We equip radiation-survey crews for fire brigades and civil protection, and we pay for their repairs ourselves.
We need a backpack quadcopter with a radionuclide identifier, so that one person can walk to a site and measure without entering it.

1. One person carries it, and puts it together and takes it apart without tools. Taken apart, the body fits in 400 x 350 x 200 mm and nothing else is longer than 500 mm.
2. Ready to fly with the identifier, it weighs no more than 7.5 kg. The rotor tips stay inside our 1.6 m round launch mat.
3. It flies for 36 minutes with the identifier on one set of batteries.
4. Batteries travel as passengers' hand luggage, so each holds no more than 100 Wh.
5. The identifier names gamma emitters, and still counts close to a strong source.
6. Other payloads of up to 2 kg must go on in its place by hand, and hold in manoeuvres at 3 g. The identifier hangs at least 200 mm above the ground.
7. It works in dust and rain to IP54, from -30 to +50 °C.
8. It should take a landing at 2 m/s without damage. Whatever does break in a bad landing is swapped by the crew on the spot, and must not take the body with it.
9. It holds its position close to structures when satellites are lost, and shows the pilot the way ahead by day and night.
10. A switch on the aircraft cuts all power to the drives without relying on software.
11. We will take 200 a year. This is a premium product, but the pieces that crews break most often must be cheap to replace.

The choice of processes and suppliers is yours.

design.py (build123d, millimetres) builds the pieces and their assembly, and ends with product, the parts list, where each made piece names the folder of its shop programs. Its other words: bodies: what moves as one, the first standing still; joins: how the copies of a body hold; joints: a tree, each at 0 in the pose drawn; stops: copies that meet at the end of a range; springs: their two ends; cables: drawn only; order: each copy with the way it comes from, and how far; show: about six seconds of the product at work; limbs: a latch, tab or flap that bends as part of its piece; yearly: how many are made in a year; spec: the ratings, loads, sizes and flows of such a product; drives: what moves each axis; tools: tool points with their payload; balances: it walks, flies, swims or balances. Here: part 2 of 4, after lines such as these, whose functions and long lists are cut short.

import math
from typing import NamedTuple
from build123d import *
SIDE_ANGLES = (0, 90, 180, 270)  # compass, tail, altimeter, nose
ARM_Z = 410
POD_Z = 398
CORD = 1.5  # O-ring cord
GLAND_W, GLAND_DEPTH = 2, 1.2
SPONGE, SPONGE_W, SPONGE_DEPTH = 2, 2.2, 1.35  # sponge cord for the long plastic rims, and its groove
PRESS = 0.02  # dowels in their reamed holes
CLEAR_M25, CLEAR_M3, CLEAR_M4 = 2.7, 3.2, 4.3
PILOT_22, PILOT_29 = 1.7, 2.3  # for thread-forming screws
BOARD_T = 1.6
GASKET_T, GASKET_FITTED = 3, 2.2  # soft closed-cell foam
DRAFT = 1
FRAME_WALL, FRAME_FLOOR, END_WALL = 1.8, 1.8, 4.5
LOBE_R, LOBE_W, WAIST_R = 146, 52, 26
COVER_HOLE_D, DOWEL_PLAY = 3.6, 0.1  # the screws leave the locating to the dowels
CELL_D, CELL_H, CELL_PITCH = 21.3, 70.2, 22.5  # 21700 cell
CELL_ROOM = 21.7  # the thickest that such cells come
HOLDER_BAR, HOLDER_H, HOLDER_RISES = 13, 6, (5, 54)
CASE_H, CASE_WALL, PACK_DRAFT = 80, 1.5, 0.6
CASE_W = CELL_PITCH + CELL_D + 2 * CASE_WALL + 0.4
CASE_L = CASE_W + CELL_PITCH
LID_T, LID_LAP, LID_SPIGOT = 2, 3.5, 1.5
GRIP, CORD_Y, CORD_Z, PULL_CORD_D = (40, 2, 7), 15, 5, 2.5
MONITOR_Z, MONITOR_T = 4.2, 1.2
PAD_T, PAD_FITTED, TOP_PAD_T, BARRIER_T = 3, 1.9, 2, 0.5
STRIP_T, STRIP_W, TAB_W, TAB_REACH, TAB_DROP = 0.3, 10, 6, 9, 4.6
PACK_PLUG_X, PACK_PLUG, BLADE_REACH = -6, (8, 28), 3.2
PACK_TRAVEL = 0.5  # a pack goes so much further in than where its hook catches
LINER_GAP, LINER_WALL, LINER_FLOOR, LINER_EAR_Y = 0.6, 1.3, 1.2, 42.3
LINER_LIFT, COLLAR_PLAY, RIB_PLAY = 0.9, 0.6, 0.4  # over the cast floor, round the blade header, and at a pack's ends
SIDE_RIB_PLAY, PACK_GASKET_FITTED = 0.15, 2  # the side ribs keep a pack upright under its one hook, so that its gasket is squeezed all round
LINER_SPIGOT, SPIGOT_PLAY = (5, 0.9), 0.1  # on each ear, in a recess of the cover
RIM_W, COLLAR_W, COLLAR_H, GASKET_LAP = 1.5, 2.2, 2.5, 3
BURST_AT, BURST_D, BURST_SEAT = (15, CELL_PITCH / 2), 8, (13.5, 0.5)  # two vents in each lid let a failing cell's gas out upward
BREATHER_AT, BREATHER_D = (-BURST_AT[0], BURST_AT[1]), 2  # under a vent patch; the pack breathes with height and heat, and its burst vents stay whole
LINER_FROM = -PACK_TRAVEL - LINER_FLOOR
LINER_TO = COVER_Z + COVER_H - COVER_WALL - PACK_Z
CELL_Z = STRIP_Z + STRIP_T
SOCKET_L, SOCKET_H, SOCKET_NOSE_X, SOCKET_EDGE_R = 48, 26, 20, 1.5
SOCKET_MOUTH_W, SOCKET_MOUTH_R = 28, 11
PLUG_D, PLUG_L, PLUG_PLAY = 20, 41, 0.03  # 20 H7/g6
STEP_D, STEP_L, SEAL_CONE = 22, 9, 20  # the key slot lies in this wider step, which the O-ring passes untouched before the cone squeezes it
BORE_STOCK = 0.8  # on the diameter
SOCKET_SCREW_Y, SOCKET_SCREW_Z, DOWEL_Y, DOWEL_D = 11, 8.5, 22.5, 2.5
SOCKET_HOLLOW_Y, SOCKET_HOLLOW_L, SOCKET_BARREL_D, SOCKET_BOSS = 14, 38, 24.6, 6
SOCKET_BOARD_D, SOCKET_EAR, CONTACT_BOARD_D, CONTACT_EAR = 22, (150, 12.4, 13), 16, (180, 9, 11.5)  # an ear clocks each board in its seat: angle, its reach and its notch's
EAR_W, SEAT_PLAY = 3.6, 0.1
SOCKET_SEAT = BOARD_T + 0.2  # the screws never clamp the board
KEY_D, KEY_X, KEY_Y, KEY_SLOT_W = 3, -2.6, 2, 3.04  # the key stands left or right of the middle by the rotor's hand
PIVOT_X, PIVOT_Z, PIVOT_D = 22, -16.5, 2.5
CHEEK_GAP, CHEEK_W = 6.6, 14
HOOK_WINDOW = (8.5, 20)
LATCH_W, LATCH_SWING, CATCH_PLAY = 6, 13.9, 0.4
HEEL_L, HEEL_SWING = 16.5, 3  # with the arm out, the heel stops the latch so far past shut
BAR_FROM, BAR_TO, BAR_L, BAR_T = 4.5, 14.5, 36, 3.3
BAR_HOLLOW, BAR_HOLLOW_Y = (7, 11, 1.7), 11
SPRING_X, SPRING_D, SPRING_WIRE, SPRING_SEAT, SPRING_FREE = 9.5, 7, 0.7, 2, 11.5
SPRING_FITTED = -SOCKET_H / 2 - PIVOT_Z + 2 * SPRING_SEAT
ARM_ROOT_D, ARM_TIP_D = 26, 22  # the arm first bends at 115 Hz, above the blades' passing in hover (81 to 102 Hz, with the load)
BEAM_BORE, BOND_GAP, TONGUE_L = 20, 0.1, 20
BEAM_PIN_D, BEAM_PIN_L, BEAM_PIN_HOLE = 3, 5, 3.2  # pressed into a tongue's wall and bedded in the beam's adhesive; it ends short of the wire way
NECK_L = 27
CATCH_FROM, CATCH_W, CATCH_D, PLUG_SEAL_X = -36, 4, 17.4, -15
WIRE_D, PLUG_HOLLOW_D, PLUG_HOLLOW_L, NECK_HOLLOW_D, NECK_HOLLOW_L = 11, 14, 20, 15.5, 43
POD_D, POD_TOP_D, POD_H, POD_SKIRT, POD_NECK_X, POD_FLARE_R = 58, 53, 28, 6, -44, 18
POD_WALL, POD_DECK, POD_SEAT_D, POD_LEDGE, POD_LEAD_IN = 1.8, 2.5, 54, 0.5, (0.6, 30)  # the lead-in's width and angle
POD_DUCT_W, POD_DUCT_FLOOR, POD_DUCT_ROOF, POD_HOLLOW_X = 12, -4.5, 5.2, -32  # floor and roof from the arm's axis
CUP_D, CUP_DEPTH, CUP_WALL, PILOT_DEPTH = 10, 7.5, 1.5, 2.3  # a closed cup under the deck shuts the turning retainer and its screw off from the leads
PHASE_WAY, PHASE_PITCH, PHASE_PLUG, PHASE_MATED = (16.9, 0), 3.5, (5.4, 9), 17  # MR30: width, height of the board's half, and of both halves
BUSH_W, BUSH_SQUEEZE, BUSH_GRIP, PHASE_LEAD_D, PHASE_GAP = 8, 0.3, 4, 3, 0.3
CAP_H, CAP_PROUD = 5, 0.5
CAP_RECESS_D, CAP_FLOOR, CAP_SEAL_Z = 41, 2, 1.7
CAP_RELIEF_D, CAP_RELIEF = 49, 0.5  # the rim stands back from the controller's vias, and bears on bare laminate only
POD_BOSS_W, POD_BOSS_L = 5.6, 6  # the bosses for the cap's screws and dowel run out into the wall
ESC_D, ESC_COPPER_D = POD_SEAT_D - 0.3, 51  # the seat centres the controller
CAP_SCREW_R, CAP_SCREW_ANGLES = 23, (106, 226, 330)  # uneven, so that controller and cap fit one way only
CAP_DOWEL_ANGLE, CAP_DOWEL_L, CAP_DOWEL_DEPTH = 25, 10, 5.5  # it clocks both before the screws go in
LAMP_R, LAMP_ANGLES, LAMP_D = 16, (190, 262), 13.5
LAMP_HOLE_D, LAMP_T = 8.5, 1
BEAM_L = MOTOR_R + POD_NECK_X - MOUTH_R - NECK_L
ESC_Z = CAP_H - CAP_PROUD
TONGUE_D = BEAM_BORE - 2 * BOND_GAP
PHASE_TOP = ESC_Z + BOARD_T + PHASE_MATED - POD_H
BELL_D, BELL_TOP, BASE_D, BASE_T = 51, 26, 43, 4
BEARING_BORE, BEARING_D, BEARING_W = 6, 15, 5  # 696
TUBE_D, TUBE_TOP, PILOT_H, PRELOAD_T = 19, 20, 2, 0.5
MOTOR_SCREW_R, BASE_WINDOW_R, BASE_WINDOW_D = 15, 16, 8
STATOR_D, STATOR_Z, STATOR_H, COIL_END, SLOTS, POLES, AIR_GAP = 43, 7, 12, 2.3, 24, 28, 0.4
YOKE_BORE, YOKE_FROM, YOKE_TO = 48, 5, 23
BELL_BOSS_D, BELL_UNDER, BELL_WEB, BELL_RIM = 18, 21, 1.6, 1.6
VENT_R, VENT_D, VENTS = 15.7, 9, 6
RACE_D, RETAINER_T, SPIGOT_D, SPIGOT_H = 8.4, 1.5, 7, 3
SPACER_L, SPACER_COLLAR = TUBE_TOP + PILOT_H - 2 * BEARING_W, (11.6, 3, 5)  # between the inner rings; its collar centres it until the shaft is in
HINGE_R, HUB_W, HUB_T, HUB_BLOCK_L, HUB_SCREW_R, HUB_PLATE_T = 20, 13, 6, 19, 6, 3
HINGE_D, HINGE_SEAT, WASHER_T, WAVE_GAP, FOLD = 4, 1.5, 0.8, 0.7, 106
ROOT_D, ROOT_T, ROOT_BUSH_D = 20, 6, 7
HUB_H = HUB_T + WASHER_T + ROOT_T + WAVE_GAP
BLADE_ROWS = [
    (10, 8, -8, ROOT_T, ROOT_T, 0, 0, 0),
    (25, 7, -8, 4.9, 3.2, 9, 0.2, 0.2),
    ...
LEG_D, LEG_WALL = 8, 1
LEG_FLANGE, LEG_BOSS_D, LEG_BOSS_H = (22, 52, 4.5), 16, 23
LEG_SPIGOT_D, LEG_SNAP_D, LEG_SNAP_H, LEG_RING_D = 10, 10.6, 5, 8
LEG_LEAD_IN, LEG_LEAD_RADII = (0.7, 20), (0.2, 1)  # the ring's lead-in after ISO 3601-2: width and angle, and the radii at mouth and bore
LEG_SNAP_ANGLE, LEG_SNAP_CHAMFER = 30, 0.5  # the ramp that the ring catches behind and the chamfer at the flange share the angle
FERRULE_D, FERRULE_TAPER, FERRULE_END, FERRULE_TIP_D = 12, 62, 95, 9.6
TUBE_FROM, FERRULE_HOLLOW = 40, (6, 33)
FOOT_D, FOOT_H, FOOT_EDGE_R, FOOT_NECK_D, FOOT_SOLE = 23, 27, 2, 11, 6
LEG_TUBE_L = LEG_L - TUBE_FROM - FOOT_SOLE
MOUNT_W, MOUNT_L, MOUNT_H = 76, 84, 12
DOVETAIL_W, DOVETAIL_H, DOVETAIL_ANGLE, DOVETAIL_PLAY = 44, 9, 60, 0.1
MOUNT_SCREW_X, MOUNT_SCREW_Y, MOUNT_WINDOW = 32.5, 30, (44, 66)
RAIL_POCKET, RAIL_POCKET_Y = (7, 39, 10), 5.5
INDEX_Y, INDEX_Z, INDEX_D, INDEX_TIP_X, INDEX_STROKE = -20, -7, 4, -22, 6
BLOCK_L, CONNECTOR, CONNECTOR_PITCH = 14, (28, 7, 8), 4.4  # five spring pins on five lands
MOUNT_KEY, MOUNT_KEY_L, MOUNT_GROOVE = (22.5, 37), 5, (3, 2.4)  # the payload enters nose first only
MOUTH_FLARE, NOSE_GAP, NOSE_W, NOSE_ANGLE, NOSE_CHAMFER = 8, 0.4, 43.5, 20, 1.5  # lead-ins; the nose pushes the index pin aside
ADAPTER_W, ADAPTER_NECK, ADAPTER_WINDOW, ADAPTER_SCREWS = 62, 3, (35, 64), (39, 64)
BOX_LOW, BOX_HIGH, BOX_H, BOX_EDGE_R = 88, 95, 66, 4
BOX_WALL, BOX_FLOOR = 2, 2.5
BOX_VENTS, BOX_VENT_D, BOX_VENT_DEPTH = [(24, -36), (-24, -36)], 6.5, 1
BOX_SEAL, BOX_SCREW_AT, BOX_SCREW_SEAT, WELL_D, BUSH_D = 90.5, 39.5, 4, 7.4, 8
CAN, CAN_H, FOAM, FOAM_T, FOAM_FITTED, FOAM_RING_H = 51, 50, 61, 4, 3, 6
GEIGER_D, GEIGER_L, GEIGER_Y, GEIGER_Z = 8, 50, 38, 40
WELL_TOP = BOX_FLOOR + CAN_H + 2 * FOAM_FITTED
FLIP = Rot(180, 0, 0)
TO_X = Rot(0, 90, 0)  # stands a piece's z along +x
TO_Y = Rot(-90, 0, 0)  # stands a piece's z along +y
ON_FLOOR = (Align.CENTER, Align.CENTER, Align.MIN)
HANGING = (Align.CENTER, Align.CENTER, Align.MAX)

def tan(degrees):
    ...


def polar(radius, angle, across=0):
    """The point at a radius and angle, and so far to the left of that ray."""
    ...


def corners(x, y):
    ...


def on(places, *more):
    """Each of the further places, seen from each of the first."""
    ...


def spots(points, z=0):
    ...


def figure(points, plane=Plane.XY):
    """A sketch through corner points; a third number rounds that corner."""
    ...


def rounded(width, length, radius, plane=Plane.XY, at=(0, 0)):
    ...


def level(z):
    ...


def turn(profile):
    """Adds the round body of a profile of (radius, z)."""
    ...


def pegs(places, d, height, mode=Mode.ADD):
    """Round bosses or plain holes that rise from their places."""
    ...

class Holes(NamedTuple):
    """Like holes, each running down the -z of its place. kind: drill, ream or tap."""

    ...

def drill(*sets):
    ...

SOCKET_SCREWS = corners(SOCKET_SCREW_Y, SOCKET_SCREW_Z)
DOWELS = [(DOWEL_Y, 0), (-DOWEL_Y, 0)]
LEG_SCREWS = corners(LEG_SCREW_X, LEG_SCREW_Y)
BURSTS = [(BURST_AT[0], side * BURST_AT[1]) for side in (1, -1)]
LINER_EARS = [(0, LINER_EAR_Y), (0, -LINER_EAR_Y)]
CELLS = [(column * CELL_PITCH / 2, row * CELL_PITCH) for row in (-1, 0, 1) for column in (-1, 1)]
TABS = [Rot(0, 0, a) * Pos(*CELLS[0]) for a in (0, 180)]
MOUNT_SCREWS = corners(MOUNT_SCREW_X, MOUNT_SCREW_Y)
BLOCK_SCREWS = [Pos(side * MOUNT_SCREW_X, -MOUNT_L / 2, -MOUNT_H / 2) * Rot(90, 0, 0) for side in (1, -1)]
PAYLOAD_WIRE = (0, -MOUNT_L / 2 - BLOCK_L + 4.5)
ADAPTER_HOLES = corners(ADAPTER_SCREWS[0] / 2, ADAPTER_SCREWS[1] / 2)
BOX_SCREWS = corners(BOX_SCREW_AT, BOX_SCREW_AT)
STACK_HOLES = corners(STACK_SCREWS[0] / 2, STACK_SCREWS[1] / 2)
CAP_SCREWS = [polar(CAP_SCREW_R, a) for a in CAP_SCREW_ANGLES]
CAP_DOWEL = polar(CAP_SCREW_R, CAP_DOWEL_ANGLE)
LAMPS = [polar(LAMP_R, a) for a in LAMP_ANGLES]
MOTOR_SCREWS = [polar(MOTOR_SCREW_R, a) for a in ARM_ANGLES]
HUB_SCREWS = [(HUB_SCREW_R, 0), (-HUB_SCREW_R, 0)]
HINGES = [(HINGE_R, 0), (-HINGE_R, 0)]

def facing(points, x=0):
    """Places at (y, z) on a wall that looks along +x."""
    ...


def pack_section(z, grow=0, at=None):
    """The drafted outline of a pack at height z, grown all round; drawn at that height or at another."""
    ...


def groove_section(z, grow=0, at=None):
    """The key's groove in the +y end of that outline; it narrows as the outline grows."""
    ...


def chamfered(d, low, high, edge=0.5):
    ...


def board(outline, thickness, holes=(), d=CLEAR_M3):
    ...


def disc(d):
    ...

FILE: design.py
# ================================================================ batteries
def plug_outline(grow=0, z=0, x=PACK_PLUG_X):
    return rounded(PACK_PLUG[0] + 2 * grow, PACK_PLUG[1] + 2 * grow, 1 + grow, level(z), (x, 0))


def make_bay_liner():
    """A closed well, located in the cover by two spigots. Its collar passes the blade header freely and seals on the gasket; the pack floats between the ribs and finds the blades by its funnels."""
    floor = -PACK_TRAVEL
    with BuildPart() as liner:
        extrude(pack_section(LINER_FROM, LINER_GAP + LINER_WALL), LINER_TO - LINER_FROM, taper=-PACK_DRAFT)
        extrude(rounded(7, 2 * LINER_EAR_Y + 7, 2, level(LINER_TO)), -1.5)
        with Locations(*spots(LINER_EARS, LINER_TO - 1)):
            Cone(2.9, 3, 7.5, align=HANGING)
        with Locations(*spots(LINER_EARS, LINER_TO)):
            Cone(LINER_SPIGOT[0] / 2, LINER_SPIGOT[0] / 2 - 0.1, LINER_SPIGOT[1], align=ON_FLOOR)
        extrude(pack_section(floor, LINER_GAP), LINER_TO - floor, taper=-PACK_DRAFT, mode=Mode.SUBTRACT)
        extrude(plug_outline(COLLAR_PLAY + COLLAR_W, LINER_FROM), -COLLAR_H)
        extrude(plug_outline(COLLAR_PLAY, floor), -LINER_FLOOR - COLLAR_H, taper=-DRAFT, mode=Mode.SUBTRACT)
        # guide ribs, and the key
        ribs = [(Rot(0, 0, a) * Pos(0, y), half, play) for a, half, at, play in ((0, CASE_W / 2, 10, SIDE_RIB_PLAY), (90, CASE_L / 2, 8, RIB_PLAY)) for a in (a, a + 180) for y in (-at, at)]
        for place, half, play in ribs:
            loft([place * figure([(half + z * tan(PACK_DRAFT) + x, y) for x, y in ((play, -w), (1.2, -w), (1.2, w), (play, w))], level(z)) for z, w in ((floor, 1.3), (LINER_TO, 0.5))])
        loft([groove_section(z, RIB_PLAY) for z in (floor, LINER_TO)])
        with Locations(*spots(LINER_EARS, LINER_TO + LINER_SPIGOT[1])):
            Cone(PILOT_29 / 2 - 0.04, PILOT_29 / 2 + 0.04, 8 + LINER_SPIGOT[1], align=HANGING, mode=Mode.SUBTRACT)
    return liner.part


def make_header_gasket():
    with BuildPart() as gasket:
        extrude(plug_outline(GASKET_LAP, x=0), GASKET_T)
        extrude(plug_outline(x=0), GASKET_T, mode=Mode.SUBTRACT)
    return gasket.part


PACK_LEDGES = [(x, y, 3, 1.2) for x, y in corners(CASE_W / 2 - 2.5, CELL_PITCH / 2 + 4)] + [(x, side * (CASE_L / 2 - 2.5), 1.2, 3) for x, side in ((0, -1), (7, 1), (-7, 1))]


def pack_body(wall=0):
    """The case's outside with its groove, or what lies so far inside it."""
    with BuildPart(mode=Mode.PRIVATE) as body:
        extrude(pack_section(wall, -wall), CASE_H - wall, taper=-PACK_DRAFT)
        fillet(body.edges().group_by(Axis.Z)[0], max(1.5 - wall, 0.5))
        loft([groove_section(z, -wall) for z in (0, CASE_H)], mode=Mode.SUBTRACT)
    return body.part


def make_pack_case():
    outside, room = pack_body(), pack_body(CASE_WALL)
    with BuildPart() as case:
        add(outside)
        add(room, mode=Mode.SUBTRACT)
        # ledges for the monitor board, and the window that locates the plug
        for x, y, width, length in PACK_LEDGES:
            with Locations((x, y, CASE_WALL)):
                Box(width, length, MONITOR_Z - CASE_WALL, align=ON_FLOOR)
        extrude(plug_outline(0.1), CASE_WALL, mode=Mode.SUBTRACT)
    return case.part


CORD_HOLES = Holes(facing([(CORD_Y, CORD_Z), (-CORD_Y, CORD_Z)], GRIP[1] / 2), PULL_CORD_D + 0.5, GRIP[1])


def lid_moulding():
    """Its top edge stays square, as the hook bears on it."""
    low = CASE_H - LID_SPIGOT
    with BuildPart() as lid:
        extrude(pack_section(0, LID_LAP), LID_T)
        extrude(pack_section(low, -CASE_WALL - 0.1, 0), -LID_SPIGOT)
        extrude(pack_section(low, -CASE_WALL - 1.3, 0), -LID_SPIGOT, mode=Mode.SUBTRACT)
        extrude(groove_section(low, -CASE_WALL - 0.1, 0), -LID_SPIGOT, mode=Mode.SUBTRACT)
        # the fin for the pull cord
        with BuildSketch(level(LID_T)):
            SlotOverall(*GRIP[:2], rotation=90)
        extrude(amount=GRIP[2], taper=1.5)
        drill(Holes(spots(BURSTS, LID_T), BURST_D, LID_T), Holes(spots(BURSTS, LID_T), *BURST_SEAT))
        drill(Holes(spots([BREATHER_AT], LID_T), BREATHER_D, LID_T), Holes(spots([BREATHER_AT], LID_T), BOX_VENT_D, BURST_SEAT[1]))
    return lid.part


def make_pack_lid():
    with BuildPart() as lid:
        add(lid_moulding())
        drill(CORD_HOLES)
    return lid.part


def make_pack_gasket():
    with BuildPart() as gasket:
        extrude(pack_section(0, LID_LAP - 0.3), GASKET_T)
        extrude(pack_section(CASE_H, 0.05, 0), GASKET_T, mode=Mode.SUBTRACT)
    return gasket.part


TAB_SLOTS = on(TABS, Pos(TAB_REACH - STRIP_T / 2, 0))
MONITOR_SLOT_W = 1
# the board lies face down, and each tab leans on its slot's wall
MONITOR_SLOTS = [(-slot.position.X, slot.position.Y) for slot in on(TABS, Pos(TAB_REACH - MONITOR_SLOT_W / 2 + 0.03, 0))]
BALANCE_WAYS = [(0, CELL_PITCH / 2), (0, -CELL_PITCH / 2)]


def pack_sheet(thickness, leads=True, relief=False):
    """A layer inside the pack, with ways for tabs and leads or else for gas, and a relief over the receptacle's solder joints."""
    with BuildPart() as sheet:
        with BuildSketch():
            add(pack_section(0, -3.2))
            add(groove_section(0, -CASE_WALL - 0.3), mode=Mode.SUBTRACT)
            if leads:
                with Locations(*TAB_SLOTS):
                    SlotOverall(TAB_W + 3, 3, rotation=90, mode=Mode.SUBTRACT)
                with Locations(*BALANCE_WAYS):
                    Circle(3, mode=Mode.SUBTRACT)
            else:
                with Locations(*[(x + BURST_D / 2, y) for x, y in BURSTS]):
                    SlotCenterToCenter(BURST_D, BURST_D + 1, mode=Mode.SUBTRACT)
                with Locations(BREATHER_AT):
                    Circle(BOX_VENT_D / 2, mode=Mode.SUBTRACT)
            if relief:
                add(plug_outline(), mode=Mode.SUBTRACT)
        extrude(amount=thickness)
    return sheet.part


def make_pack_pad():
    return pack_sheet(PAD_T, relief=True)


def make_pack_barrier():
    return pack_sheet(BARRIER_T)


def make_top_pad():
    return pack_sheet(TOP_PAD_T, leads=False)


def cell_holder(rise):
    """A spider that keeps the cells apart and off the case, so far above their feet; the balance leads run through it."""
    z, inset = CELL_Z + rise, -CASE_WALL - 0.1
    with BuildPart() as holder:
        with BuildSketch(level(HOLDER_H / 2)):
            Rectangle(HOLDER_BAR, CASE_L)
            with Locations(*BALANCE_WAYS):
                Rectangle(CASE_W, HOLDER_BAR)
            add(pack_section(z, inset, 0), mode=Mode.INTERSECT)
            add(groove_section(z, inset, 0), mode=Mode.SUBTRACT)
            with Locations(*CELLS):
                Circle(CELL_ROOM / 2, mode=Mode.SUBTRACT)
            with Locations(*BALANCE_WAYS):
                Circle(4, mode=Mode.SUBTRACT)
        extrude(amount=HOLDER_H / 2, both=True, taper=PACK_DRAFT)
    return holder.part


def make_lower_holder():
    return cell_holder(HOLDER_RISES[0])


def make_upper_holder():
    return cell_holder(HOLDER_RISES[1])


def make_cell_strip():
    with BuildPart() as strip:
        extrude(rounded(CELL_PITCH + STRIP_W, STRIP_W, 1.5), STRIP_T)
    return strip.part


TAB_BEND_R = 0.5


def make_cell_tab():
    inner, back = TAB_REACH - STRIP_T, -STRIP_W / 2
    with BuildPart() as tab:
        side = [(back, 0), (inner, 0, TAB_BEND_R), (inner, -TAB_DROP), (TAB_REACH, -TAB_DROP), (TAB_REACH, STRIP_T, TAB_BEND_R + STRIP_T), (back, STRIP_T)]
        extrude(figure(side, Plane.XZ), TAB_W / 2, both=True)
    return tab.part


def make_monitor_board():
    with BuildSketch() as outline:
        add(pack_section(0, -CASE_WALL - 0.2))
        add(groove_section(0, -CASE_WALL - 0.2), mode=Mode.SUBTRACT)
        with Locations(*MONITOR_SLOTS):
            SlotOverall(TAB_W + 1.2, MONITOR_SLOT_W, rotation=90, mode=Mode.SUBTRACT)
    return board(outline.sketch, MONITOR_T)


# ================================================================ arm socket and latch
def socket_plan(inset=0):
    with BuildSketch() as sketch:
        with Locations((SOCKET_NOSE_X, 0)):
            Circle(LOBE_W / 2 - inset)
            Rectangle(SOCKET_NOSE_X + 5, LOBE_W - 2 * inset, align=(Align.MAX, Align.CENTER))
    return sketch.sketch


SOCKET_HOLES = [
    Holes(on(facing(SOCKET_SCREWS), FLIP), 3, 10, "tap", blind=True),
    Holes(on(facing(DOWELS), FLIP), DOWEL_D - PRESS, 5, "ream", blind=True),
]
PIVOT_HOLE = Holes([Pos(PIVOT_X, CHEEK_W / 2, PIVOT_Z) * TO_Y], PIVOT_D - PRESS, CHEEK_W, "ream")


def socket_casting(stock=0):
    """stock lies on the root face; bore and step are cast undersize, with the cone between them and the mouth's lead-in."""
    bore, step, mouth, shoulder = (PLUG_D - BORE_STOCK) / 2, (STEP_D - BORE_STOCK) / 2, STEP_D / 2 + 0.5, SOCKET_L - STEP_L
    with BuildPart() as socket:
        extrude(socket_plan(), SOCKET_H / 2, both=True)
        fillet(socket.edges().group_by(Axis.Z)[0] + socket.edges().group_by(Axis.Z)[-1], SOCKET_EDGE_R)
        extrude(rounded(SOCKET_MOUTH_W, SOCKET_H, SOCKET_MOUTH_R, Plane.YZ.offset(SOCKET_L)), SOCKET_NOSE_X - SOCKET_L)
        cheek = figure([(-5, -SOCKET_H / 2 + 1), (-5, -SOCKET_H / 2 - 1), (PIVOT_X - 8, PIVOT_Z - 3.5), (PIVOT_X + 3.5, PIVOT_Z - 3.5, 3), (PIVOT_X + 3.5, -SOCKET_H / 2 + 1)], Plane.XZ)
        extrude(cheek, CHEEK_W / 2, both=True)
        with Locations((0, 0, -SOCKET_H / 2)):
            Box(4 * SOCKET_L, CHEEK_GAP, 10, align=HANGING, mode=Mode.SUBTRACT)
        split(bisect_by=Plane.YZ.offset(-stock))
        # hollows beside the bore
        with BuildPart(mode=Mode.SUBTRACT):
            extrude(socket_plan(FRAME_WALL), SOCKET_H / 2 - FRAME_WALL, both=True)
            split(bisect_by=Plane.YZ.offset(SOCKET_HOLLOW_L), keep=Keep.BOTTOM)
            with Locations((0, 0, SOCKET_SCREW_Z), (0, 0, -SOCKET_SCREW_Z)):
                Box(4 * SOCKET_L, 2 * SOCKET_HOLLOW_Y, SOCKET_BOSS, mode=Mode.SUBTRACT)
            pegs(facing([(0, 0)], -6), SOCKET_BARREL_D, SOCKET_L, Mode.SUBTRACT)
            pegs(facing(DOWELS, -6), 5.6, SOCKET_L, Mode.SUBTRACT)
        revolve(figure([(-stock, 0), (-stock, bore), (shoulder - (step - bore) / tan(SEAL_CONE), bore), (shoulder, step), (SOCKET_L - (mouth - step) / tan(30), step), (SOCKET_L, mouth), (SOCKET_L, 0)]),
                Axis.X, mode=Mode.SUBTRACT)
    return socket.part


def eared(d, ear, play=0):
    """A round seat with the notch that clocks its board; with play, it is the board with its ear."""
    angle, reach, corner = (ear[0], ear[1], 0.5) if play else (ear[0], ear[2], 1.3)
    r = d / 2 - play
    with BuildSketch() as sketch:
        Circle(r)
        with Locations(polar(reach / 2, angle)):
            RectangleRounded(reach, EAR_W - 2 * play, corner, rotation=angle)
        fillet([v for v in sketch.vertices() if abs(math.hypot(v.X, v.Y) - r) < 0.01 and math.dist((v.X, v.Y), polar(r, angle)) < EAR_W], 0.5 + play)
    return sketch.sketch


SOCKET_SEAT_PLACE = TO_X
CONTACT_SEAT_PLACE = Pos(BOARD_T - PLUG_L, 0, 0) * TO_X * FLIP


def arm_socket(hand):
    with BuildPart() as socket:
        add(socket_casting())
        mouth = facing([(0, 0)], SOCKET_L)
        drill(Holes(mouth, PLUG_D, SOCKET_L), Holes(mouth, STEP_D, STEP_L), *SOCKET_HOLES, PIVOT_HOLE)
        extrude(SOCKET_SEAT_PLACE * eared(SOCKET_BOARD_D, SOCKET_EAR), SOCKET_SEAT, mode=Mode.SUBTRACT)
        # the hook's window, the spring's seat and the key slot
        extrude(rounded(HOOK_WINDOW[1] - HOOK_WINDOW[0], CHEEK_GAP, 2.1, level(-SOCKET_H / 2), (sum(HOOK_WINDOW) / 2, 0)), 4.5, mode=Mode.SUBTRACT)
        pegs([Pos(PIVOT_X + SPRING_X, 0, -SOCKET_H / 2)], SPRING_D + 0.5, SPRING_SEAT, Mode.SUBTRACT)
        with BuildSketch(level(SOCKET_H / 2)):
            with Locations((SOCKET_L, hand * KEY_Y)):
                SlotCenterToCenter(-2 * KEY_X + 1, KEY_SLOT_W)
        extrude(amount=-4, mode=Mode.SUBTRACT)
    return socket.part


def make_arm_socket():
    return arm_socket(1)


def make_arm_socket_cw():
    return arm_socket(-1)


LATCH_HOLE = Holes([Pos(0, LATCH_W / 2, 0) * TO_Y], PIVOT_D + 0.1, LATCH_W)


def latch_casting():
    """The origin is the pivot. The hook's face is square to the line from it, so a pull on the arm cannot lift the hook."""
    catch = SOCKET_L + CATCH_FROM - PIVOT_X + CATCH_PLAY
    rim, tip = -PLUG_D / 2 - PIVOT_Z, -CATCH_D / 2 - PIVOT_Z
    rake, heel = rim / -catch, -SOCKET_H / 2 - PIVOT_Z - HEEL_L * tan(HEEL_SWING)
    with BuildPart() as latch:
        side = [(BAR_FROM + 1, -BAR_T), (BAR_FROM + 1, 0), (BAR_FROM, 0), (1.5, 2.4), (-4, 2.6), (-8, tip), (catch + (tip - rim) * rake, tip),
                (catch - 2.5 * rake, rim - 2.5), (catch - 2.5 * rake, heel), (-HEEL_L, heel), (-HEEL_L, 0), (-6, -BAR_T)]
        extrude(figure(side, Plane.XZ), LATCH_W / 2, both=True)
        extrude(rounded(BAR_TO - BAR_FROM, BAR_L, 2, level(-BAR_T), ((BAR_FROM + BAR_TO) / 2, 0)), BAR_T)
        for side in (1, -1):
            extrude(rounded(*BAR_HOLLOW[:2], 1, at=((BAR_FROM + BAR_TO) / 2, side * BAR_HOLLOW_Y)), -BAR_HOLLOW[2], mode=Mode.SUBTRACT)
        drill(Holes([Pos(SPRING_X, 0, 0)], SPRING_D + 0.5, SPRING_SEAT))
    return latch.part


def make_arm_latch():
    with BuildPart() as latch:
        add(latch_casting())
        drill(LATCH_HOLE)
    return latch.part


def ring(bore, outside, height):
    with BuildPart() as part:
        turn([(bore / 2, 0), (outside / 2, 0), (outside / 2, height), (bore / 2, height)])
    return part.part


def make_latch_spring():
    return ring(SPRING_D - 2 * SPRING_WIRE, SPRING_D, SPRING_FITTED)


def make_socket_board():
    return board(eared(SOCKET_BOARD_D, SOCKET_EAR, SEAT_PLAY), BOARD_T)


def make_contact_board():
    return board(eared(CONTACT_BOARD_D, CONTACT_EAR, SEAT_PLAY), BOARD_T)


# ================================================================ arm
def beam_r(x):
    return (ARM_ROOT_D + (ARM_TIP_D - ARM_ROOT_D) * x / BEAM_L) / 2


def tongue_profile(root, way, stock=0):
    """A tongue's (x, radius) from its shoulder to its end, with a lead-in."""
    r, end = TONGUE_D / 2 + stock, root + way * TONGUE_L
    return [(root + way * stock, r), (end - way * 0.5, r), (end, r - 0.5)]


KEY_HOLES = {hand: Holes([Pos(KEY_X, hand * KEY_Y, STEP_D / 2)], KEY_D - PRESS, 3.2, "ream", blind=True) for hand in (1, -1)}
BEAM_PINS = [Pos(x, 0, beam_r(x)) for x in (TONGUE_L / 2, BEAM_L - TONGUE_L / 2)]
BEAM_HOLES = Holes(BEAM_PINS, BEAM_PIN_HOLE, (ARM_ROOT_D - BEAM_BORE) / 2 + 0.5)

PLUG_PIN_HOLE = Holes([Pos(NECK_L + TONGUE_L / 2, 0, TONGUE_D / 2)], BEAM_PIN_D - PRESS, (TONGUE_D - NECK_HOLLOW_D) / 2 + 0.5, "ream")
POD_PIN_HOLE = Holes([Pos(POD_NECK_X - TONGUE_L / 2, 0, ARM_Z - POD_Z + TONGUE_D / 2)], BEAM_PIN_D - PRESS, TONGUE_D / 2 - POD_DUCT_ROOF, "ream")
SHANK_R, STEP_R = (PLUG_D - PLUG_PLAY) / 2, (STEP_D - PLUG_PLAY) / 2
PLUG_SHANK = [(-PLUG_L, SHANK_R - 0.9), (-PLUG_L + 1.6, SHANK_R), (0.3 - STEP_L, SHANK_R), (1.3 - STEP_L, STEP_R), (0, STEP_R), (0, ARM_ROOT_D / 2 - 0.3), (0.3, ARM_ROOT_D / 2), (NECK_L, ARM_ROOT_D / 2)]
PLUG_GROOVES = [(CATCH_FROM, CATCH_W, CATCH_D), (PLUG_SEAL_X, GLAND_W, PLUG_D - 2 * GLAND_DEPTH)]


def root_plug(hand):
    """The origin is the shoulder that meets the socket's mouth."""
    end = NECK_L + TONGUE_L
    with BuildPart() as plug:
        revolve(figure([(-PLUG_L, 0), *PLUG_SHANK, *tongue_profile(NECK_L, 1), (end, 0)]), Axis.X)
        for x, width, d in PLUG_GROOVES:
            revolve(figure([(x, d / 2), (x, PLUG_D), (x + width, PLUG_D), (x + width, d / 2)]), Axis.X, mode=Mode.SUBTRACT)
        nose = [Pos(-PLUG_L, 0, 0) * TO_X * FLIP]
        drill(Holes(nose, WIRE_D, PLUG_L + end), Holes(nose, PLUG_HOLLOW_D, PLUG_HOLLOW_L, blind=True), Holes(facing([(0, 0)], end), NECK_HOLLOW_D, NECK_HOLLOW_L, blind=True), KEY_HOLES[hand], PLUG_PIN_HOLE)
        extrude(CONTACT_SEAT_PLACE * eared(CONTACT_BOARD_D, CONTACT_EAR), BOARD_T, mode=Mode.SUBTRACT)
    return plug.part


def make_root_plug():
    return root_plug(1)


def make_root_plug_cw():
    return root_plug(-1)


BEAM_OUTSIDE = [(0, beam_r(0)), (BEAM_L, beam_r(BEAM_L))]


def make_arm_beam():
    with BuildPart() as beam:
        revolve(figure([(0, BEAM_BORE / 2), *BEAM_OUTSIDE, (BEAM_L, BEAM_BORE / 2)]), Axis.X)
        drill(BEAM_HOLES)
    return beam.part


def pod_duct(length):
    """The wire way; over its flat roof the tongue's wall is thick enough to hold the pin."""
    axis = ARM_Z - POD_Z
    with BuildPart(mode=Mode.PRIVATE) as duct:
        with BuildSketch(Plane.YZ.offset(POD_HOLLOW_X)):
            with Locations((0, axis)):
                Circle(TONGUE_D / 2 - POD_WALL)
        extrude(amount=-length)
        split(bisect_by=level(axis + POD_DUCT_ROOF), keep=Keep.BOTTOM)
        extrude(rounded(POD_DUCT_W, POD_DUCT_ROOF - POD_DUCT_FLOOR, 3, Plane.YZ.offset(-POD_D / 2 + 8), (0, axis + (POD_DUCT_ROOF + POD_DUCT_FLOOR) / 2)), -length)
    return duct.part


def pod_room(stock=0):
    """The controller's room; stock lies in the cap's seat and under the bosses."""
    seat, step = POD_SEAT_D / 2 - stock, ESC_Z + BOARD_T
    top, (lead, angle) = POD_H - POD_DECK, POD_LEAD_IN
    mouth = [(seat, 0)] if stock else [(seat + lead, 0), (seat, lead / tan(angle)), (seat, step)]
    pilot, cup = (TUBE_D / 2 + CUP_WALL, POD_H - PILOT_DEPTH - CUP_WALL), (CUP_D / 2 + CUP_WALL, POD_H - CUP_DEPTH - CUP_WALL)
    with BuildPart(mode=Mode.PRIVATE) as room:
        turn([(0, 0), *mouth, (POD_SEAT_D / 2 - POD_LEDGE, step), (POD_TOP_D / 2 - POD_WALL + 0.3, top, 1.5), (pilot[0], top, 0.5), (*pilot, 0.5), (cup[0], pilot[1], 1), (*cup, 1.5), (0, cup[1])])
        with BuildSketch(level(step - stock)):
            with Locations(*[Rot(0, 0, a) * Pos(CAP_SCREW_R + POD_BOSS_L / 2, 0) for a in (*CAP_SCREW_ANGLES, CAP_DOWEL_ANGLE)]):
                SlotCenterToCenter(POD_BOSS_L, POD_BOSS_W)
        extrude(amount=POD_H, mode=Mode.SUBTRACT)
    return room.part


def pod_casting(stock=0):
    """stock also lies on the motor's face, and on the tongue and its shoulder."""
    axis, waist = ARM_Z - POD_Z, ARM_TIP_D / 2
    flare_x = -math.sqrt((POD_D / 2 - 1 + POD_FLARE_R) ** 2 - (waist + POD_FLARE_R) ** 2)
    room, duct = pod_room(stock), pod_duct(-POD_NECK_X + TONGUE_L)
    with BuildPart() as pod:
        # the round neck flares sideways into the pod
        for angle in range(0, 51, 10):
            back, along = polar(POD_FLARE_R, angle)
            with BuildSketch(Plane.YZ.offset(flare_x + along)):
                with Locations((0, axis)):
                    Ellipse(waist + POD_FLARE_R - back, waist)
        loft()
        neck = [(flare_x, 0), (flare_x, waist), (POD_NECK_X - stock, waist), *tongue_profile(POD_NECK_X, -1, stock), (POD_NECK_X - TONGUE_L, 0)]
        revolve(figure(neck, level(axis)), Axis((0, 0, axis), (1, 0, 0)))
        turn([(0, 0), (POD_D / 2, 0, 0.8), (POD_D / 2, POD_SKIRT), (POD_TOP_D / 2, POD_H), (0, POD_H)])
        if stock:
            pegs([Pos(0, 0, POD_H)], POD_TOP_D, stock)
        add([room, duct], mode=Mode.SUBTRACT)
    return pod.part


def phase_section(width, z=0):
    """An obround about the three phase leads."""
    with BuildSketch(level(z)) as sketch:
        with Locations(PHASE_WAY):
            SlotCenterToCenter(2 * PHASE_PITCH, width, rotation=90)
    return sketch.sketch


POD_TOP_HOLES = [Holes([Pos(0, 0, POD_H)], TUBE_D + 0.02, PILOT_DEPTH), Holes([Pos(0, 0, POD_H)], CUP_D, CUP_DEPTH), Holes(spots(MOTOR_SCREWS, POD_H), CLEAR_M3, POD_DECK)]
POD_CAP_HOLES = [Holes(on(spots(CAP_SCREWS, ESC_Z + BOARD_T), FLIP), 2.5, 7, "tap", blind=True),
                 Holes(on(spots([CAP_DOWEL], ESC_Z + BOARD_T), FLIP), DOWEL_D - PRESS, CAP_DOWEL_DEPTH, "ream", blind=True)]


def make_motor_pod():
    with BuildPart() as pod:
        add(pod_casting())
        drill(*POD_TOP_HOLES, *POD_CAP_HOLES, POD_PIN_HOLE)
        extrude(phase_section(BUSH_W - BUSH_SQUEEZE, POD_H), -POD_DECK, mode=Mode.SUBTRACT)
    return pod.part


def make_lead_bush():
    """Seals the pod's deck, and holds the motor's plug over the controller's, so that they mate as that goes in. The leads run straight, and are potted in it."""
    with BuildPart() as bush:
        extrude(phase_section(BUSH_W), PHASE_TOP - BUSH_GRIP)
        chamfer(bush.edges().group_by(Axis.Z)[0], 0.5)
        extrude(phase_section(PHASE_PLUG[0]), BASE_T)
        extrude(phase_section(PHASE_PLUG[0], PHASE_TOP), -BUSH_GRIP, mode=Mode.SUBTRACT)
        extrude(phase_section(PHASE_LEAD_D + 0.2, BASE_T), PHASE_TOP - BASE_T, mode=Mode.SUBTRACT)
    return bush.part


CAP_OUTSIDE = chamfered(POD_SEAT_D - 0.1, 0, CAP_H, 0.4)
CAP_INSIDE = [(CAP_RELIEF_D / 2, CAP_H), (CAP_RELIEF_D / 2, CAP_H - CAP_RELIEF), (CAP_RECESS_D / 2, CAP_H - CAP_RELIEF), (CAP_RECESS_D / 2, CAP_FLOOR)]
CAP_GROOVE_D = POD_SEAT_D - 2 * GLAND_DEPTH
CAP_HOLES = [Holes(on(spots(CAP_SCREWS), FLIP), CLEAR_M25, CAP_H), Holes(on(spots(LAMPS), FLIP), LAMP_HOLE_D, CAP_FLOOR)]
CAP_DOWEL_HOLE = Holes(spots([CAP_DOWEL], CAP_H), DOWEL_D + 2 * DOWEL_PLAY, CAP_DOWEL_L - CAP_DOWEL_DEPTH - BOARD_T + 0.3, blind=True)


def make_pod_cap():
    r, groove = CAP_OUTSIDE[1][0], CAP_GROOVE_D / 2
    with BuildPart() as cap:
        turn([(0, 0), *CAP_OUTSIDE[:2], (r, CAP_SEAL_Z), (groove, CAP_SEAL_Z), (groove, CAP_SEAL_Z + GLAND_W), (r, CAP_SEAL_Z + GLAND_W), *CAP_OUTSIDE[2:],
              *CAP_INSIDE, (0, CAP_FLOOR)])
        drill(*CAP_HOLES, CAP_DOWEL_HOLE, Holes(on(spots(LAMPS), FLIP), LAMP_D, LAMP_T))
    return cap.part


def make_lamp_window():
    return board(disc(LAMP_D - 0.3), LAMP_T)


def make_speed_controller():
    with BuildPart() as laminate:
        add(board(disc(ESC_D), BOARD_T, CAP_SCREWS, CLEAR_M25))
        pegs(spots([CAP_DOWEL]), CAP_DOWEL_HOLE.d, BOARD_T, Mode.SUBTRACT)
    return laminate.part


# ================================================================ motor
BASE_LOWER = [(TUBE_D / 2 - 0.4, -PILOT_H), (TUBE_D / 2 - 0.01, -PILOT_H + 0.4), (TUBE_D / 2 - 0.01, 0), (BASE_D / 2, 0)]
BASE_UPPER = [(BASE_D / 2, BASE_T - 0.5), (BASE_D / 2 - 0.5, BASE_T), (TUBE_D / 2 + 1.5, BASE_T), (TUBE_D / 2 + 1.5, STATOR_Z), (TUBE_D / 2 - 0.02, STATOR_Z),
              (TUBE_D / 2 - 0.02, TUBE_TOP - 0.5), (TUBE_D / 2 - 0.5, TUBE_TOP)]
BASE_BORE_D = 12
# mouth, shoulder and bore: both outer rings slide in and are bonded, the upper one under its preload
BASE_SEATS = ((-PILOT_H, BEARING_W - PILOT_H, BEARING_D + 0.02), (TUBE_TOP, TUBE_TOP - BEARING_W - PRELOAD_T, BEARING_D + 0.02))
BASE_HOLES = [Holes(spots(MOTOR_SCREWS, BASE_T), 3, BASE_T, "tap"), Holes(spots([polar(BASE_WINDOW_R, a) for a in SIDE_ANGLES[1:]], BASE_T), BASE_WINDOW_D, BASE_T)]


def bearing_seat(mouth, shoulder, d):
    lead = math.copysign(0.3, shoulder - mouth)
    return [(d / 2 + 0.3, mouth), (d / 2, mouth + lead), (d / 2, shoulder), (BASE_BORE_D / 2, shoulder)]


def make_motor_base():
    with BuildPart() as base:
        turn([*BASE_LOWER, *BASE_UPPER, *bearing_seat(*BASE_SEATS[1]), *bearing_seat(*BASE_SEATS[0])[::-1]])
        drill(*BASE_HOLES)
        extrude(phase_section(PHASE_PLUG[0]), BASE_T, mode=Mode.SUBTRACT)
    return base.part


BELL_LOWER = [(RACE_D / 2, TUBE_TOP), (RACE_D / 2, BELL_UNDER), (YOKE_BORE / 2 - 0.4, BELL_UNDER), (YOKE_BORE / 2 - 0.02, BELL_UNDER + 0.4), (YOKE_BORE / 2 - 0.02, YOKE_TO), (BELL_D / 2, YOKE_TO)]
BELL_UPPER = [(BELL_D / 2, BELL_TOP - 1.5), (BELL_D / 2 - 1.5, BELL_TOP)]
BELL_BORE, JOURNAL_D = BEARING_BORE - 0.01, BEARING_BORE + 0.005  # the journal is 6 k5; it only centres the bell, which lies between the shaft's head and the upper bearing
BELL_HOLES = [Holes(spots([polar(VENT_R, 360 / VENTS * (k + 0.5)) for k in range(VENTS)], BELL_TOP), VENT_D, BELL_WEB), Holes(spots(HUB_SCREWS, BELL_TOP), 3, BELL_TOP - BELL_UNDER, "tap")]


def make_motor_bell():
    with BuildPart() as bell:
        turn([(BELL_BORE / 2, TUBE_TOP), *BELL_LOWER, *BELL_UPPER, (BELL_BORE / 2, BELL_TOP)])
        with BuildSketch(level(BELL_UNDER)):
            Circle(YOKE_BORE / 2 - BELL_RIM)
            Circle(BELL_BOSS_D / 2, mode=Mode.SUBTRACT)
        extrude(amount=BELL_TOP - BELL_WEB - BELL_UNDER, mode=Mode.SUBTRACT)
        drill(*BELL_HOLES)
    return bell.part


SHAFT_END = 0.2 - PILOT_H  # short of the lower ring's face, so that the retainer clamps rings, spacer and bell
SHAFT_OUTSIDE = [(BEARING_BORE / 2 - 0.3, SHAFT_END), (JOURNAL_D / 2, SHAFT_END + 0.6), (JOURNAL_D / 2, BELL_TOP), (SPIGOT_D / 2 - 0.02, BELL_TOP),
                 (SPIGOT_D / 2 - 0.02, BELL_TOP + SPIGOT_H - 0.5), (SPIGOT_D / 2 - 0.5, BELL_TOP + SPIGOT_H)]
SHAFT_HOLE = Holes([Pos(0, 0, SHAFT_END) * FLIP], 3, 7.5, "tap", blind=True)


def make_motor_shaft():
    with BuildPart() as shaft:
        turn([(0, SHAFT_END), *SHAFT_OUTSIDE, (0, BELL_TOP + SPIGOT_H)])
        drill(SHAFT_HOLE)
    return shaft.part


SPACER_BORE = BEARING_BORE + 0.1
SPACER_OUTSIDE = [(RACE_D / 2, 0), *[(d / 2, SPACER_COLLAR[k]) for d, k in ((RACE_D, 1), (SPACER_COLLAR[0], 1), (SPACER_COLLAR[0], 2), (RACE_D, 2))], (RACE_D / 2, SPACER_L)]


def make_bearing_spacer():
    """Carries the force from ring to ring while the shaft is pressed in, so that none passes through the balls."""
    with BuildPart() as spacer:
        turn([(SPACER_BORE / 2, 0), *SPACER_OUTSIDE, (SPACER_BORE / 2, SPACER_L)])
    return spacer.part


def make_shaft_retainer():
    return ring(CLEAR_M3, RACE_D, RETAINER_T)


def make_stator():
    root, tip = TUBE_D / 2 + 3, STATOR_D / 2
    with BuildPart() as stator:
        with BuildSketch(level(STATOR_Z)):
            Circle(root)
            Circle(TUBE_D / 2, mode=Mode.SUBTRACT)
            with PolarLocations((root + tip) / 2 - 0.5, SLOTS):
                Rectangle(tip - root, 1.6)
            with PolarLocations(tip - 0.6, SLOTS):
                Rectangle(1, 4.2)
        extrude(amount=STATOR_H)
        with PolarLocations((root + tip) / 2 - 0.4, SLOTS), Locations((0, 0, STATOR_Z + STATOR_H / 2)):
            Box(tip - root - 2.2, 3.1, STATOR_H + 2 * COIL_END)
    return stator.part


def make_magnet_ring():
    inner = STATOR_D / 2 + AIR_GAP
    with BuildPart() as rotor:
        turn([(YOKE_BORE / 2, YOKE_FROM), (BELL_D / 2, YOKE_FROM), (BELL_D / 2, YOKE_TO), (YOKE_BORE / 2, YOKE_TO)])
        with PolarLocations(inner, POLES), Locations((0, 0, STATOR_Z)):
            Box(YOKE_BORE / 2 - inner + 0.1, 4, STATOR_H, align=(Align.MIN, Align.CENTER, Align.MIN))
    return rotor.part


# ================================================================ rotor
def hub_plan(z=0):
    with BuildSketch(level(z)) as sketch:
        SlotCenterToCenter(2 * HINGE_R, HUB_W)
    return sketch.sketch


HUB_HOLES = [Holes([Pos(0, 0, HUB_H)], SPIGOT_D, HUB_H, "ream"), Holes(spots(HUB_SCREWS, HUB_H), CLEAR_M3, HUB_H), Holes(spots(HINGES, HUB_T), 3, HUB_T, "tap")]
# each hinge's shoulder fits closely in hub and plate, and so works in double shear
HINGE_SEATS = Holes(spots(HINGES, HUB_T), HINGE_D, HINGE_SEAT)
PLATE_HOLES = [Holes(spots(HUB_SCREWS, HUB_PLATE_T), CLEAR_M3, HUB_PLATE_T), Holes(spots(HINGES, HUB_PLATE_T), HINGE_D, HUB_PLATE_T, "ream")]


def make_rotor_hub():
    with BuildPart() as hub:
        extrude(hub_plan(), HUB_T)
        Box(HUB_BLOCK_L, HUB_W, HUB_H, align=ON_FLOOR)
        drill(*HUB_HOLES, HINGE_SEATS)
    return hub.part


def make_hub_plate():
    with BuildPart() as plate:
        extrude(hub_plan(), HUB_PLATE_T)
        drill(*PLATE_HOLES)
    return plate.part


def blade_curve(row, side, hand):
    """The upper (1) or lower (-1) skin of a section, or its mean line (0), from the leading to the trailing edge."""
    x, lead, trail, thick, land, pitch, camber, rise = row
    points = []
    for u in (0, 0.04, 0.12, 0.3, 0.5, 0.75, 1):
        y = lead + (trail - lead) * u
        fullness = math.sqrt(u) * (1 - u) / (math.sqrt(1 / 3) * 2 / 3)
        points.append((x, hand * y, rise + y * tan(pitch) + 4 * camber * u * (1 - u) + side * (land + (thick - land) * fullness) / 2))
    return Edge.make_spline([Vector(p) for p in points], parameters=[0, 0.08, 0.18, 0.36, 0.55, 0.78, 1])


# drilled after moulding, so that the eye has no knit line
ROOT_HOLE = Holes([Pos(0, 0, ROOT_T / 2)], ROOT_BUSH_D + 0.03, ROOT_T, "ream")


def blade_moulding(hand):
    sections = []
    for row in BLADE_ROWS:
        upper, lower = blade_curve(row, 1, hand), blade_curve(row, -1, hand)
        sections.append(Face(Wire([upper, Edge.make_line(upper @ 1, lower @ 1), lower, Edge.make_line(lower @ 0, upper @ 0)])))
    with BuildPart() as part:
        loft(sections)
        neck_x, neck_y = BLADE_ROWS[0][:2]
        flank = polar(ROOT_D / 2, math.degrees(math.atan2(neck_y, neck_x) + math.acos(ROOT_D / 2 / math.hypot(neck_x, neck_y))))
        with BuildSketch():
            with BuildLine():
                Polyline((flank[0], -flank[1]), (neck_x, -neck_y), (neck_x, neck_y), flank)
                ThreePointArc(flank, (-ROOT_D / 2, 0), (flank[0], -flank[1]))
            make_face()
        extrude(amount=ROOT_T / 2, both=True)
    return part.part


def blade(hand):
    """Blades are paired by their moment about the shaft, and each rotor is balanced to 5 g mm."""
    with BuildPart() as part:
        add(blade_moulding(hand))
        drill(ROOT_HOLE)
    return part.part


def make_blade_ccw():
    return blade(1)


def make_blade_cw():
    return blade(-1)


# ================================================================ legs
LEG_SOCKET_HOLES = [Holes([Pos(0, 0, 0)], LEG_SPIGOT_D, LEG_BOSS_H, "ream"), Holes(spots(LEG_SCREWS), CLEAR_M3, LEG_FLANGE[2])]
LEG_LEAD_L = LEG_LEAD_IN[0] / tan(LEG_LEAD_IN[1])
LEG_RAMP_TOP = (LEG_SNAP_D - LEG_SPIGOT_D) / 2 / tan(LEG_SNAP_ANGLE) - LEG_SNAP_H


def make_leg_socket():
    bore, recess, end, (lip, blend) = LEG_SPIGOT_D / 2, LEG_SNAP_D / 2, -LEG_BOSS_H, LEG_LEAD_RADII
    with BuildPart() as socket:
        extrude(rounded(*LEG_FLANGE[:2], 4), -LEG_FLANGE[2])
        Cylinder(LEG_BOSS_D / 2, LEG_BOSS_H, align=HANGING)
        drill(LEG_SOCKET_HOLES[1])
        # the ring, smeared with silicone grease, passes lead-in and bore, and snaps out behind the ramp
        section = [(0, end - 1), (LEG_BOSS_D / 2, end), (bore + LEG_LEAD_IN[0], end, lip), (bore, end + LEG_LEAD_L, blend), (bore, -LEG_SNAP_H), (recess, LEG_RAMP_TOP),
                   (recess, -LEG_SNAP_CHAMFER / tan(LEG_SNAP_ANGLE)), (recess + LEG_SNAP_CHAMFER, 0), (0, 0)]
        revolve(figure(section, Plane.XZ), Axis.Z, mode=Mode.SUBTRACT)
    return socket.part


SPIGOT_R = LEG_SPIGOT_D / 2 - 0.02
FERRULE_UPPER = [(SPIGOT_R - 0.5, -1), (SPIGOT_R, -1.8), (SPIGOT_R, -LEG_BOSS_H), (FERRULE_D / 2, -LEG_BOSS_H)]
FERRULE_LOWER = [(FERRULE_D / 2, -FERRULE_TAPER), (FERRULE_TIP_D / 2, -FERRULE_END)]
LEG_RING_Z = -LEG_SNAP_H + 0.65
FERRULE_HOLE = Holes([Pos(0, 0, -FERRULE_END) * FLIP], LEG_D + 0.1, FERRULE_END - TUBE_FROM, blind=True)


def make_leg_ferrule():
    high, low = LEG_RING_Z + GLAND_W - CORD / 2, LEG_RING_Z - CORD / 2
    with BuildPart() as ferrule:
        turn([(0, -1), *FERRULE_UPPER[:2], (SPIGOT_R, high), (LEG_RING_D / 2, high), (LEG_RING_D / 2, low), (SPIGOT_R, low), *FERRULE_UPPER[2:], *FERRULE_LOWER, (0, -FERRULE_END)])
        drill(FERRULE_HOLE, Holes([Pos(0, 0, -1)], *FERRULE_HOLLOW, blind=True))
    return ferrule.part


def make_leg_tube():
    return ring(LEG_D - 2 * LEG_WALL, LEG_D, LEG_TUBE_L)


def make_foot():
    neck, bore = FOOT_NECK_D / 2, LEG_D / 2 + 0.05
    with BuildPart() as foot:
        turn([(0, 0), (FOOT_D / 2, 0, FOOT_EDGE_R), (FOOT_D / 2, 4, 2), (neck + 1.5, 11, 10), (neck, FOOT_H), (bore, FOOT_H), (bore, FOOT_SOLE), (0, FOOT_SOLE)])
    return foot.part


# ================================================================ payload mount
DOVETAIL_FLARE = DOVETAIL_H / tan(DOVETAIL_ANGLE)
SLOT_H, SLOT_MOUTH = DOVETAIL_H + DOVETAIL_PLAY, DOVETAIL_W / 2 + DOVETAIL_PLAY
SLOT_WIDE = SLOT_MOUTH + SLOT_H / tan(DOVETAIL_ANGLE)
FLARE_EDGE = [(SLOT_MOUTH, MOUNT_L / 2 - MOUTH_FLARE), (SLOT_WIDE + 1, MOUNT_L / 2)]
RECEIVER_HOLES = Holes(spots(MOUNT_SCREWS), 4, MOUNT_H, "tap")
MOUNT_KEY_HOLE = Holes(spots([MOUNT_KEY]), DOWEL_D - PRESS, MOUNT_H - SLOT_H, "ream")
INDEX_PLACE = Pos(-MOUNT_W / 2, INDEX_Y, INDEX_Z) * Rot(0, -90, 0)
RECEIVER_SIDE_HOLES = [Holes(BLOCK_SCREWS, 3, 6, "tap", blind=True), Holes([INDEX_PLACE], 6, 15, "tap", pitch=0.75)]


RAIL_POCKETS = [rounded(*RAIL_POCKET[:2], 3.2, at=(side * MOUNT_SCREW_X, RAIL_POCKET_Y)) for side in (1, -1)]


def make_payload_receiver():
    """The origin is the middle of its top face."""
    roof = SLOT_H - MOUNT_H
    with BuildPart() as receiver:
        extrude(rounded(MOUNT_W, MOUNT_L, 2), -MOUNT_H)
        extrude(figure([(-SLOT_MOUTH, -MOUNT_H), (SLOT_MOUTH, -MOUNT_H), (SLOT_WIDE, roof), (-SLOT_WIDE, roof)], Plane.XZ), MOUNT_L, both=True, mode=Mode.SUBTRACT)
        extrude(figure(FLARE_EDGE + [(-x, y) for x, y in FLARE_EDGE[::-1]], level(-MOUNT_H)), SLOT_H, mode=Mode.SUBTRACT)
        extrude(rounded(*MOUNT_WINDOW, 7), -MOUNT_H, mode=Mode.SUBTRACT)
        for pocket in RAIL_POCKETS:
            extrude(pocket, -RAIL_POCKET[2], mode=Mode.SUBTRACT)
        drill(RECEIVER_HOLES, MOUNT_KEY_HOLE, *RECEIVER_SIDE_HOLES)
    return receiver.part


CONNECTOR_Z = DOVETAIL_H - MOUNT_H - CONNECTOR[2]  # its underside, from the receiver's top


def make_connector_block():
    face = -MOUNT_L / 2
    with BuildPart() as block:
        extrude(figure([(-MOUNT_W / 2, face), (-MOUNT_W / 2, face - BLOCK_L, 4), (MOUNT_W / 2, face - BLOCK_L, 4), (MOUNT_W / 2, face)]), -MOUNT_H)
        with Locations((0, face, CONNECTOR_Z - 0.1)):
            Box(CONNECTOR[0] + 0.2, CONNECTOR[1], CONNECTOR[2] + 0.2, align=(Align.CENTER, Align.MAX, Align.MIN), mode=Mode.SUBTRACT)
        extrude(rounded(CONNECTOR[0] - 4, 5.4, 2, at=PAYLOAD_WIRE), 2 - MOUNT_H, mode=Mode.SUBTRACT)
        heads = on(BLOCK_SCREWS, Pos(0, 0, BLOCK_L))
        drill(Holes(heads, CLEAR_M3, BLOCK_L), Holes(heads, 6.2, BLOCK_L - 7))
    return block.part


def make_payload_gasket():
    """Seals round the contacts, and pushes the payload back against its index pin."""
    with BuildPart() as gasket:
        extrude(rounded(CONNECTOR[0] - 0.6, CONNECTOR[2] - 0.6, 1.5), GASKET_T)
        extrude(rounded(5 * CONNECTOR_PITCH, 3.2, 1.2), GASKET_T, mode=Mode.SUBTRACT)
    return gasket.part


ADAPTER_H = ADAPTER_NECK + DOVETAIL_H
ADAPTER_FLANGE = ADAPTER_NECK - 0.2
ADAPTER_ROOT = DOVETAIL_W / 2 - (ADAPTER_NECK - ADAPTER_FLANGE) / tan(DOVETAIL_ANGLE)
ADAPTER_LAND = DOVETAIL_W / 2 + DOVETAIL_FLARE - 0.4
ADAPTER_TAPS = Holes(on(spots(ADAPTER_HOLES), FLIP), 3, 7, "tap", blind=True)
INDEX_NOTCH_W, INDEX_NOTCH_Z = INDEX_D + 0.4, ADAPTER_NECK + MOUNT_H + INDEX_Z - INDEX_D / 2 - 0.5
INDEX_NOTCH_Y = INDEX_Y + (INDEX_NOTCH_W - INDEX_D) / 2  # its front wall bears on the pin
NOSE_Y = NOSE_GAP - MOUNT_L / 2


def adapter_plan(half):
    side = [(NOSE_W / 2, NOSE_Y), (half, NOSE_Y + (half - NOSE_W / 2) / tan(NOSE_ANGLE)), (half, MOUNT_L / 2)]
    return figure(side + [(-x, y) for x, y in side[::-1]])


def make_payload_adapter():
    side = [(ADAPTER_W / 2, 0), (ADAPTER_W / 2, ADAPTER_FLANGE), (ADAPTER_ROOT, ADAPTER_FLANGE), (ADAPTER_LAND, ADAPTER_H - 0.4 * tan(DOVETAIL_ANGLE)), (ADAPTER_LAND, ADAPTER_H)]
    with BuildPart() as adapter:
        extrude(figure(side + [(-x, z) for x, z in side[::-1]], Plane.XZ), MOUNT_L / 2, both=True)
        extrude(adapter_plan(ADAPTER_W / 2), ADAPTER_H, mode=Mode.INTERSECT)
        extrude(figure([(NOSE_Y, ADAPTER_H - NOSE_CHAMFER), (NOSE_Y + NOSE_CHAMFER, ADAPTER_H), (NOSE_Y, ADAPTER_H)], Plane.YZ), ADAPTER_W, both=True, mode=Mode.SUBTRACT)
        with Locations((MOUNT_KEY[0], 0, ADAPTER_H)):
            Box(MOUNT_GROOVE[0], MOUNT_L, MOUNT_GROOVE[1], align=HANGING, mode=Mode.SUBTRACT)
        extrude(rounded(*ADAPTER_WINDOW, 6), ADAPTER_H, mode=Mode.SUBTRACT)
        with Locations((0, -MOUNT_L / 2 + 10, ADAPTER_H - CONNECTOR[2])):
            Box(CONNECTOR[0] + 0.2, 20, CONNECTOR[2], align=ON_FLOOR, mode=Mode.SUBTRACT)
        with BuildSketch(level(INDEX_NOTCH_Z)):
            with Locations((-ADAPTER_W / 2, INDEX_NOTCH_Y)):
                SlotOverall(ADAPTER_W + 2 * INDEX_TIP_X + INDEX_NOTCH_W, INDEX_NOTCH_W)
        extrude(amount=ADAPTER_H, mode=Mode.SUBTRACT)
        drill(ADAPTER_TAPS)
    return adapter.part


# ================================================================ detector
def box_section(z, inset=0):
    side = BOX_LOW + (BOX_HIGH - BOX_LOW) * z / BOX_H - 2 * inset
    return rounded(side, side, max(BOX_EDGE_R - inset, 1.5), level(z))


def seal_line(grow, z):
    return rounded(BOX_SEAL + 2 * grow, BOX_SEAL + 2 * grow, 3 + grow, level(z))


INSERT_L = 4


def make_detector_case():
    with BuildPart() as case:
        loft([box_section(0), box_section(BOX_H)])
        fillet(case.edges().group_by(Axis.Z)[0], 2)
        # inside: a rim for the seal, the crystal's well, posts and the tube's saddles
        with BuildPart(mode=Mode.SUBTRACT):
            loft([box_section(BOX_FLOOR, BOX_WALL), box_section(BOX_H - 6, BOX_WALL), box_section(BOX_H - 3, 4.4), box_section(BOX_H, 4.55)], ruled=True)
            extrude(rounded(FOAM + 3, FOAM + 3, 3.5), WELL_TOP, mode=Mode.SUBTRACT)
            extrude(rounded(FOAM, FOAM, 2, level(BOX_FLOOR)), WELL_TOP - BOX_FLOOR)
            pegs(spots(STACK_HOLES), 8, WELL_TOP, Mode.SUBTRACT)
            with Locations(*spots(corners(BOX_SCREW_AT + 2, BOX_SCREW_AT + 2), BOX_H)):
                Box(12, 12, 10, align=HANGING, mode=Mode.SUBTRACT)
            with Locations(*[(side * (GEIGER_L / 2 - 6), GEIGER_Y, GEIGER_Z) for side in (1, -1)]):
                Box(4, 14, 7, align=HANGING, mode=Mode.SUBTRACT)
        pegs([Pos(-GEIGER_L / 2, GEIGER_Y, GEIGER_Z) * TO_X], GEIGER_D + 0.1, GEIGER_L, Mode.SUBTRACT)
        with BuildPart(mode=Mode.SUBTRACT):
            extrude(seal_line(SPONGE_W / 2, BOX_H), -SPONGE_DEPTH)
            extrude(seal_line(-SPONGE_W / 2, BOX_H), -SPONGE_DEPTH, mode=Mode.SUBTRACT)
        drill(Holes(spots(BOX_SCREWS, BOX_H) + spots(STACK_HOLES, WELL_TOP), 4, INSERT_L + 3))
        drill(Holes(on(spots(BOX_VENTS), FLIP), BOX_VENT_D, BOX_VENT_DEPTH), Holes(spots(BOX_VENTS, BOX_FLOOR), 2, BOX_FLOOR))
    return case.part
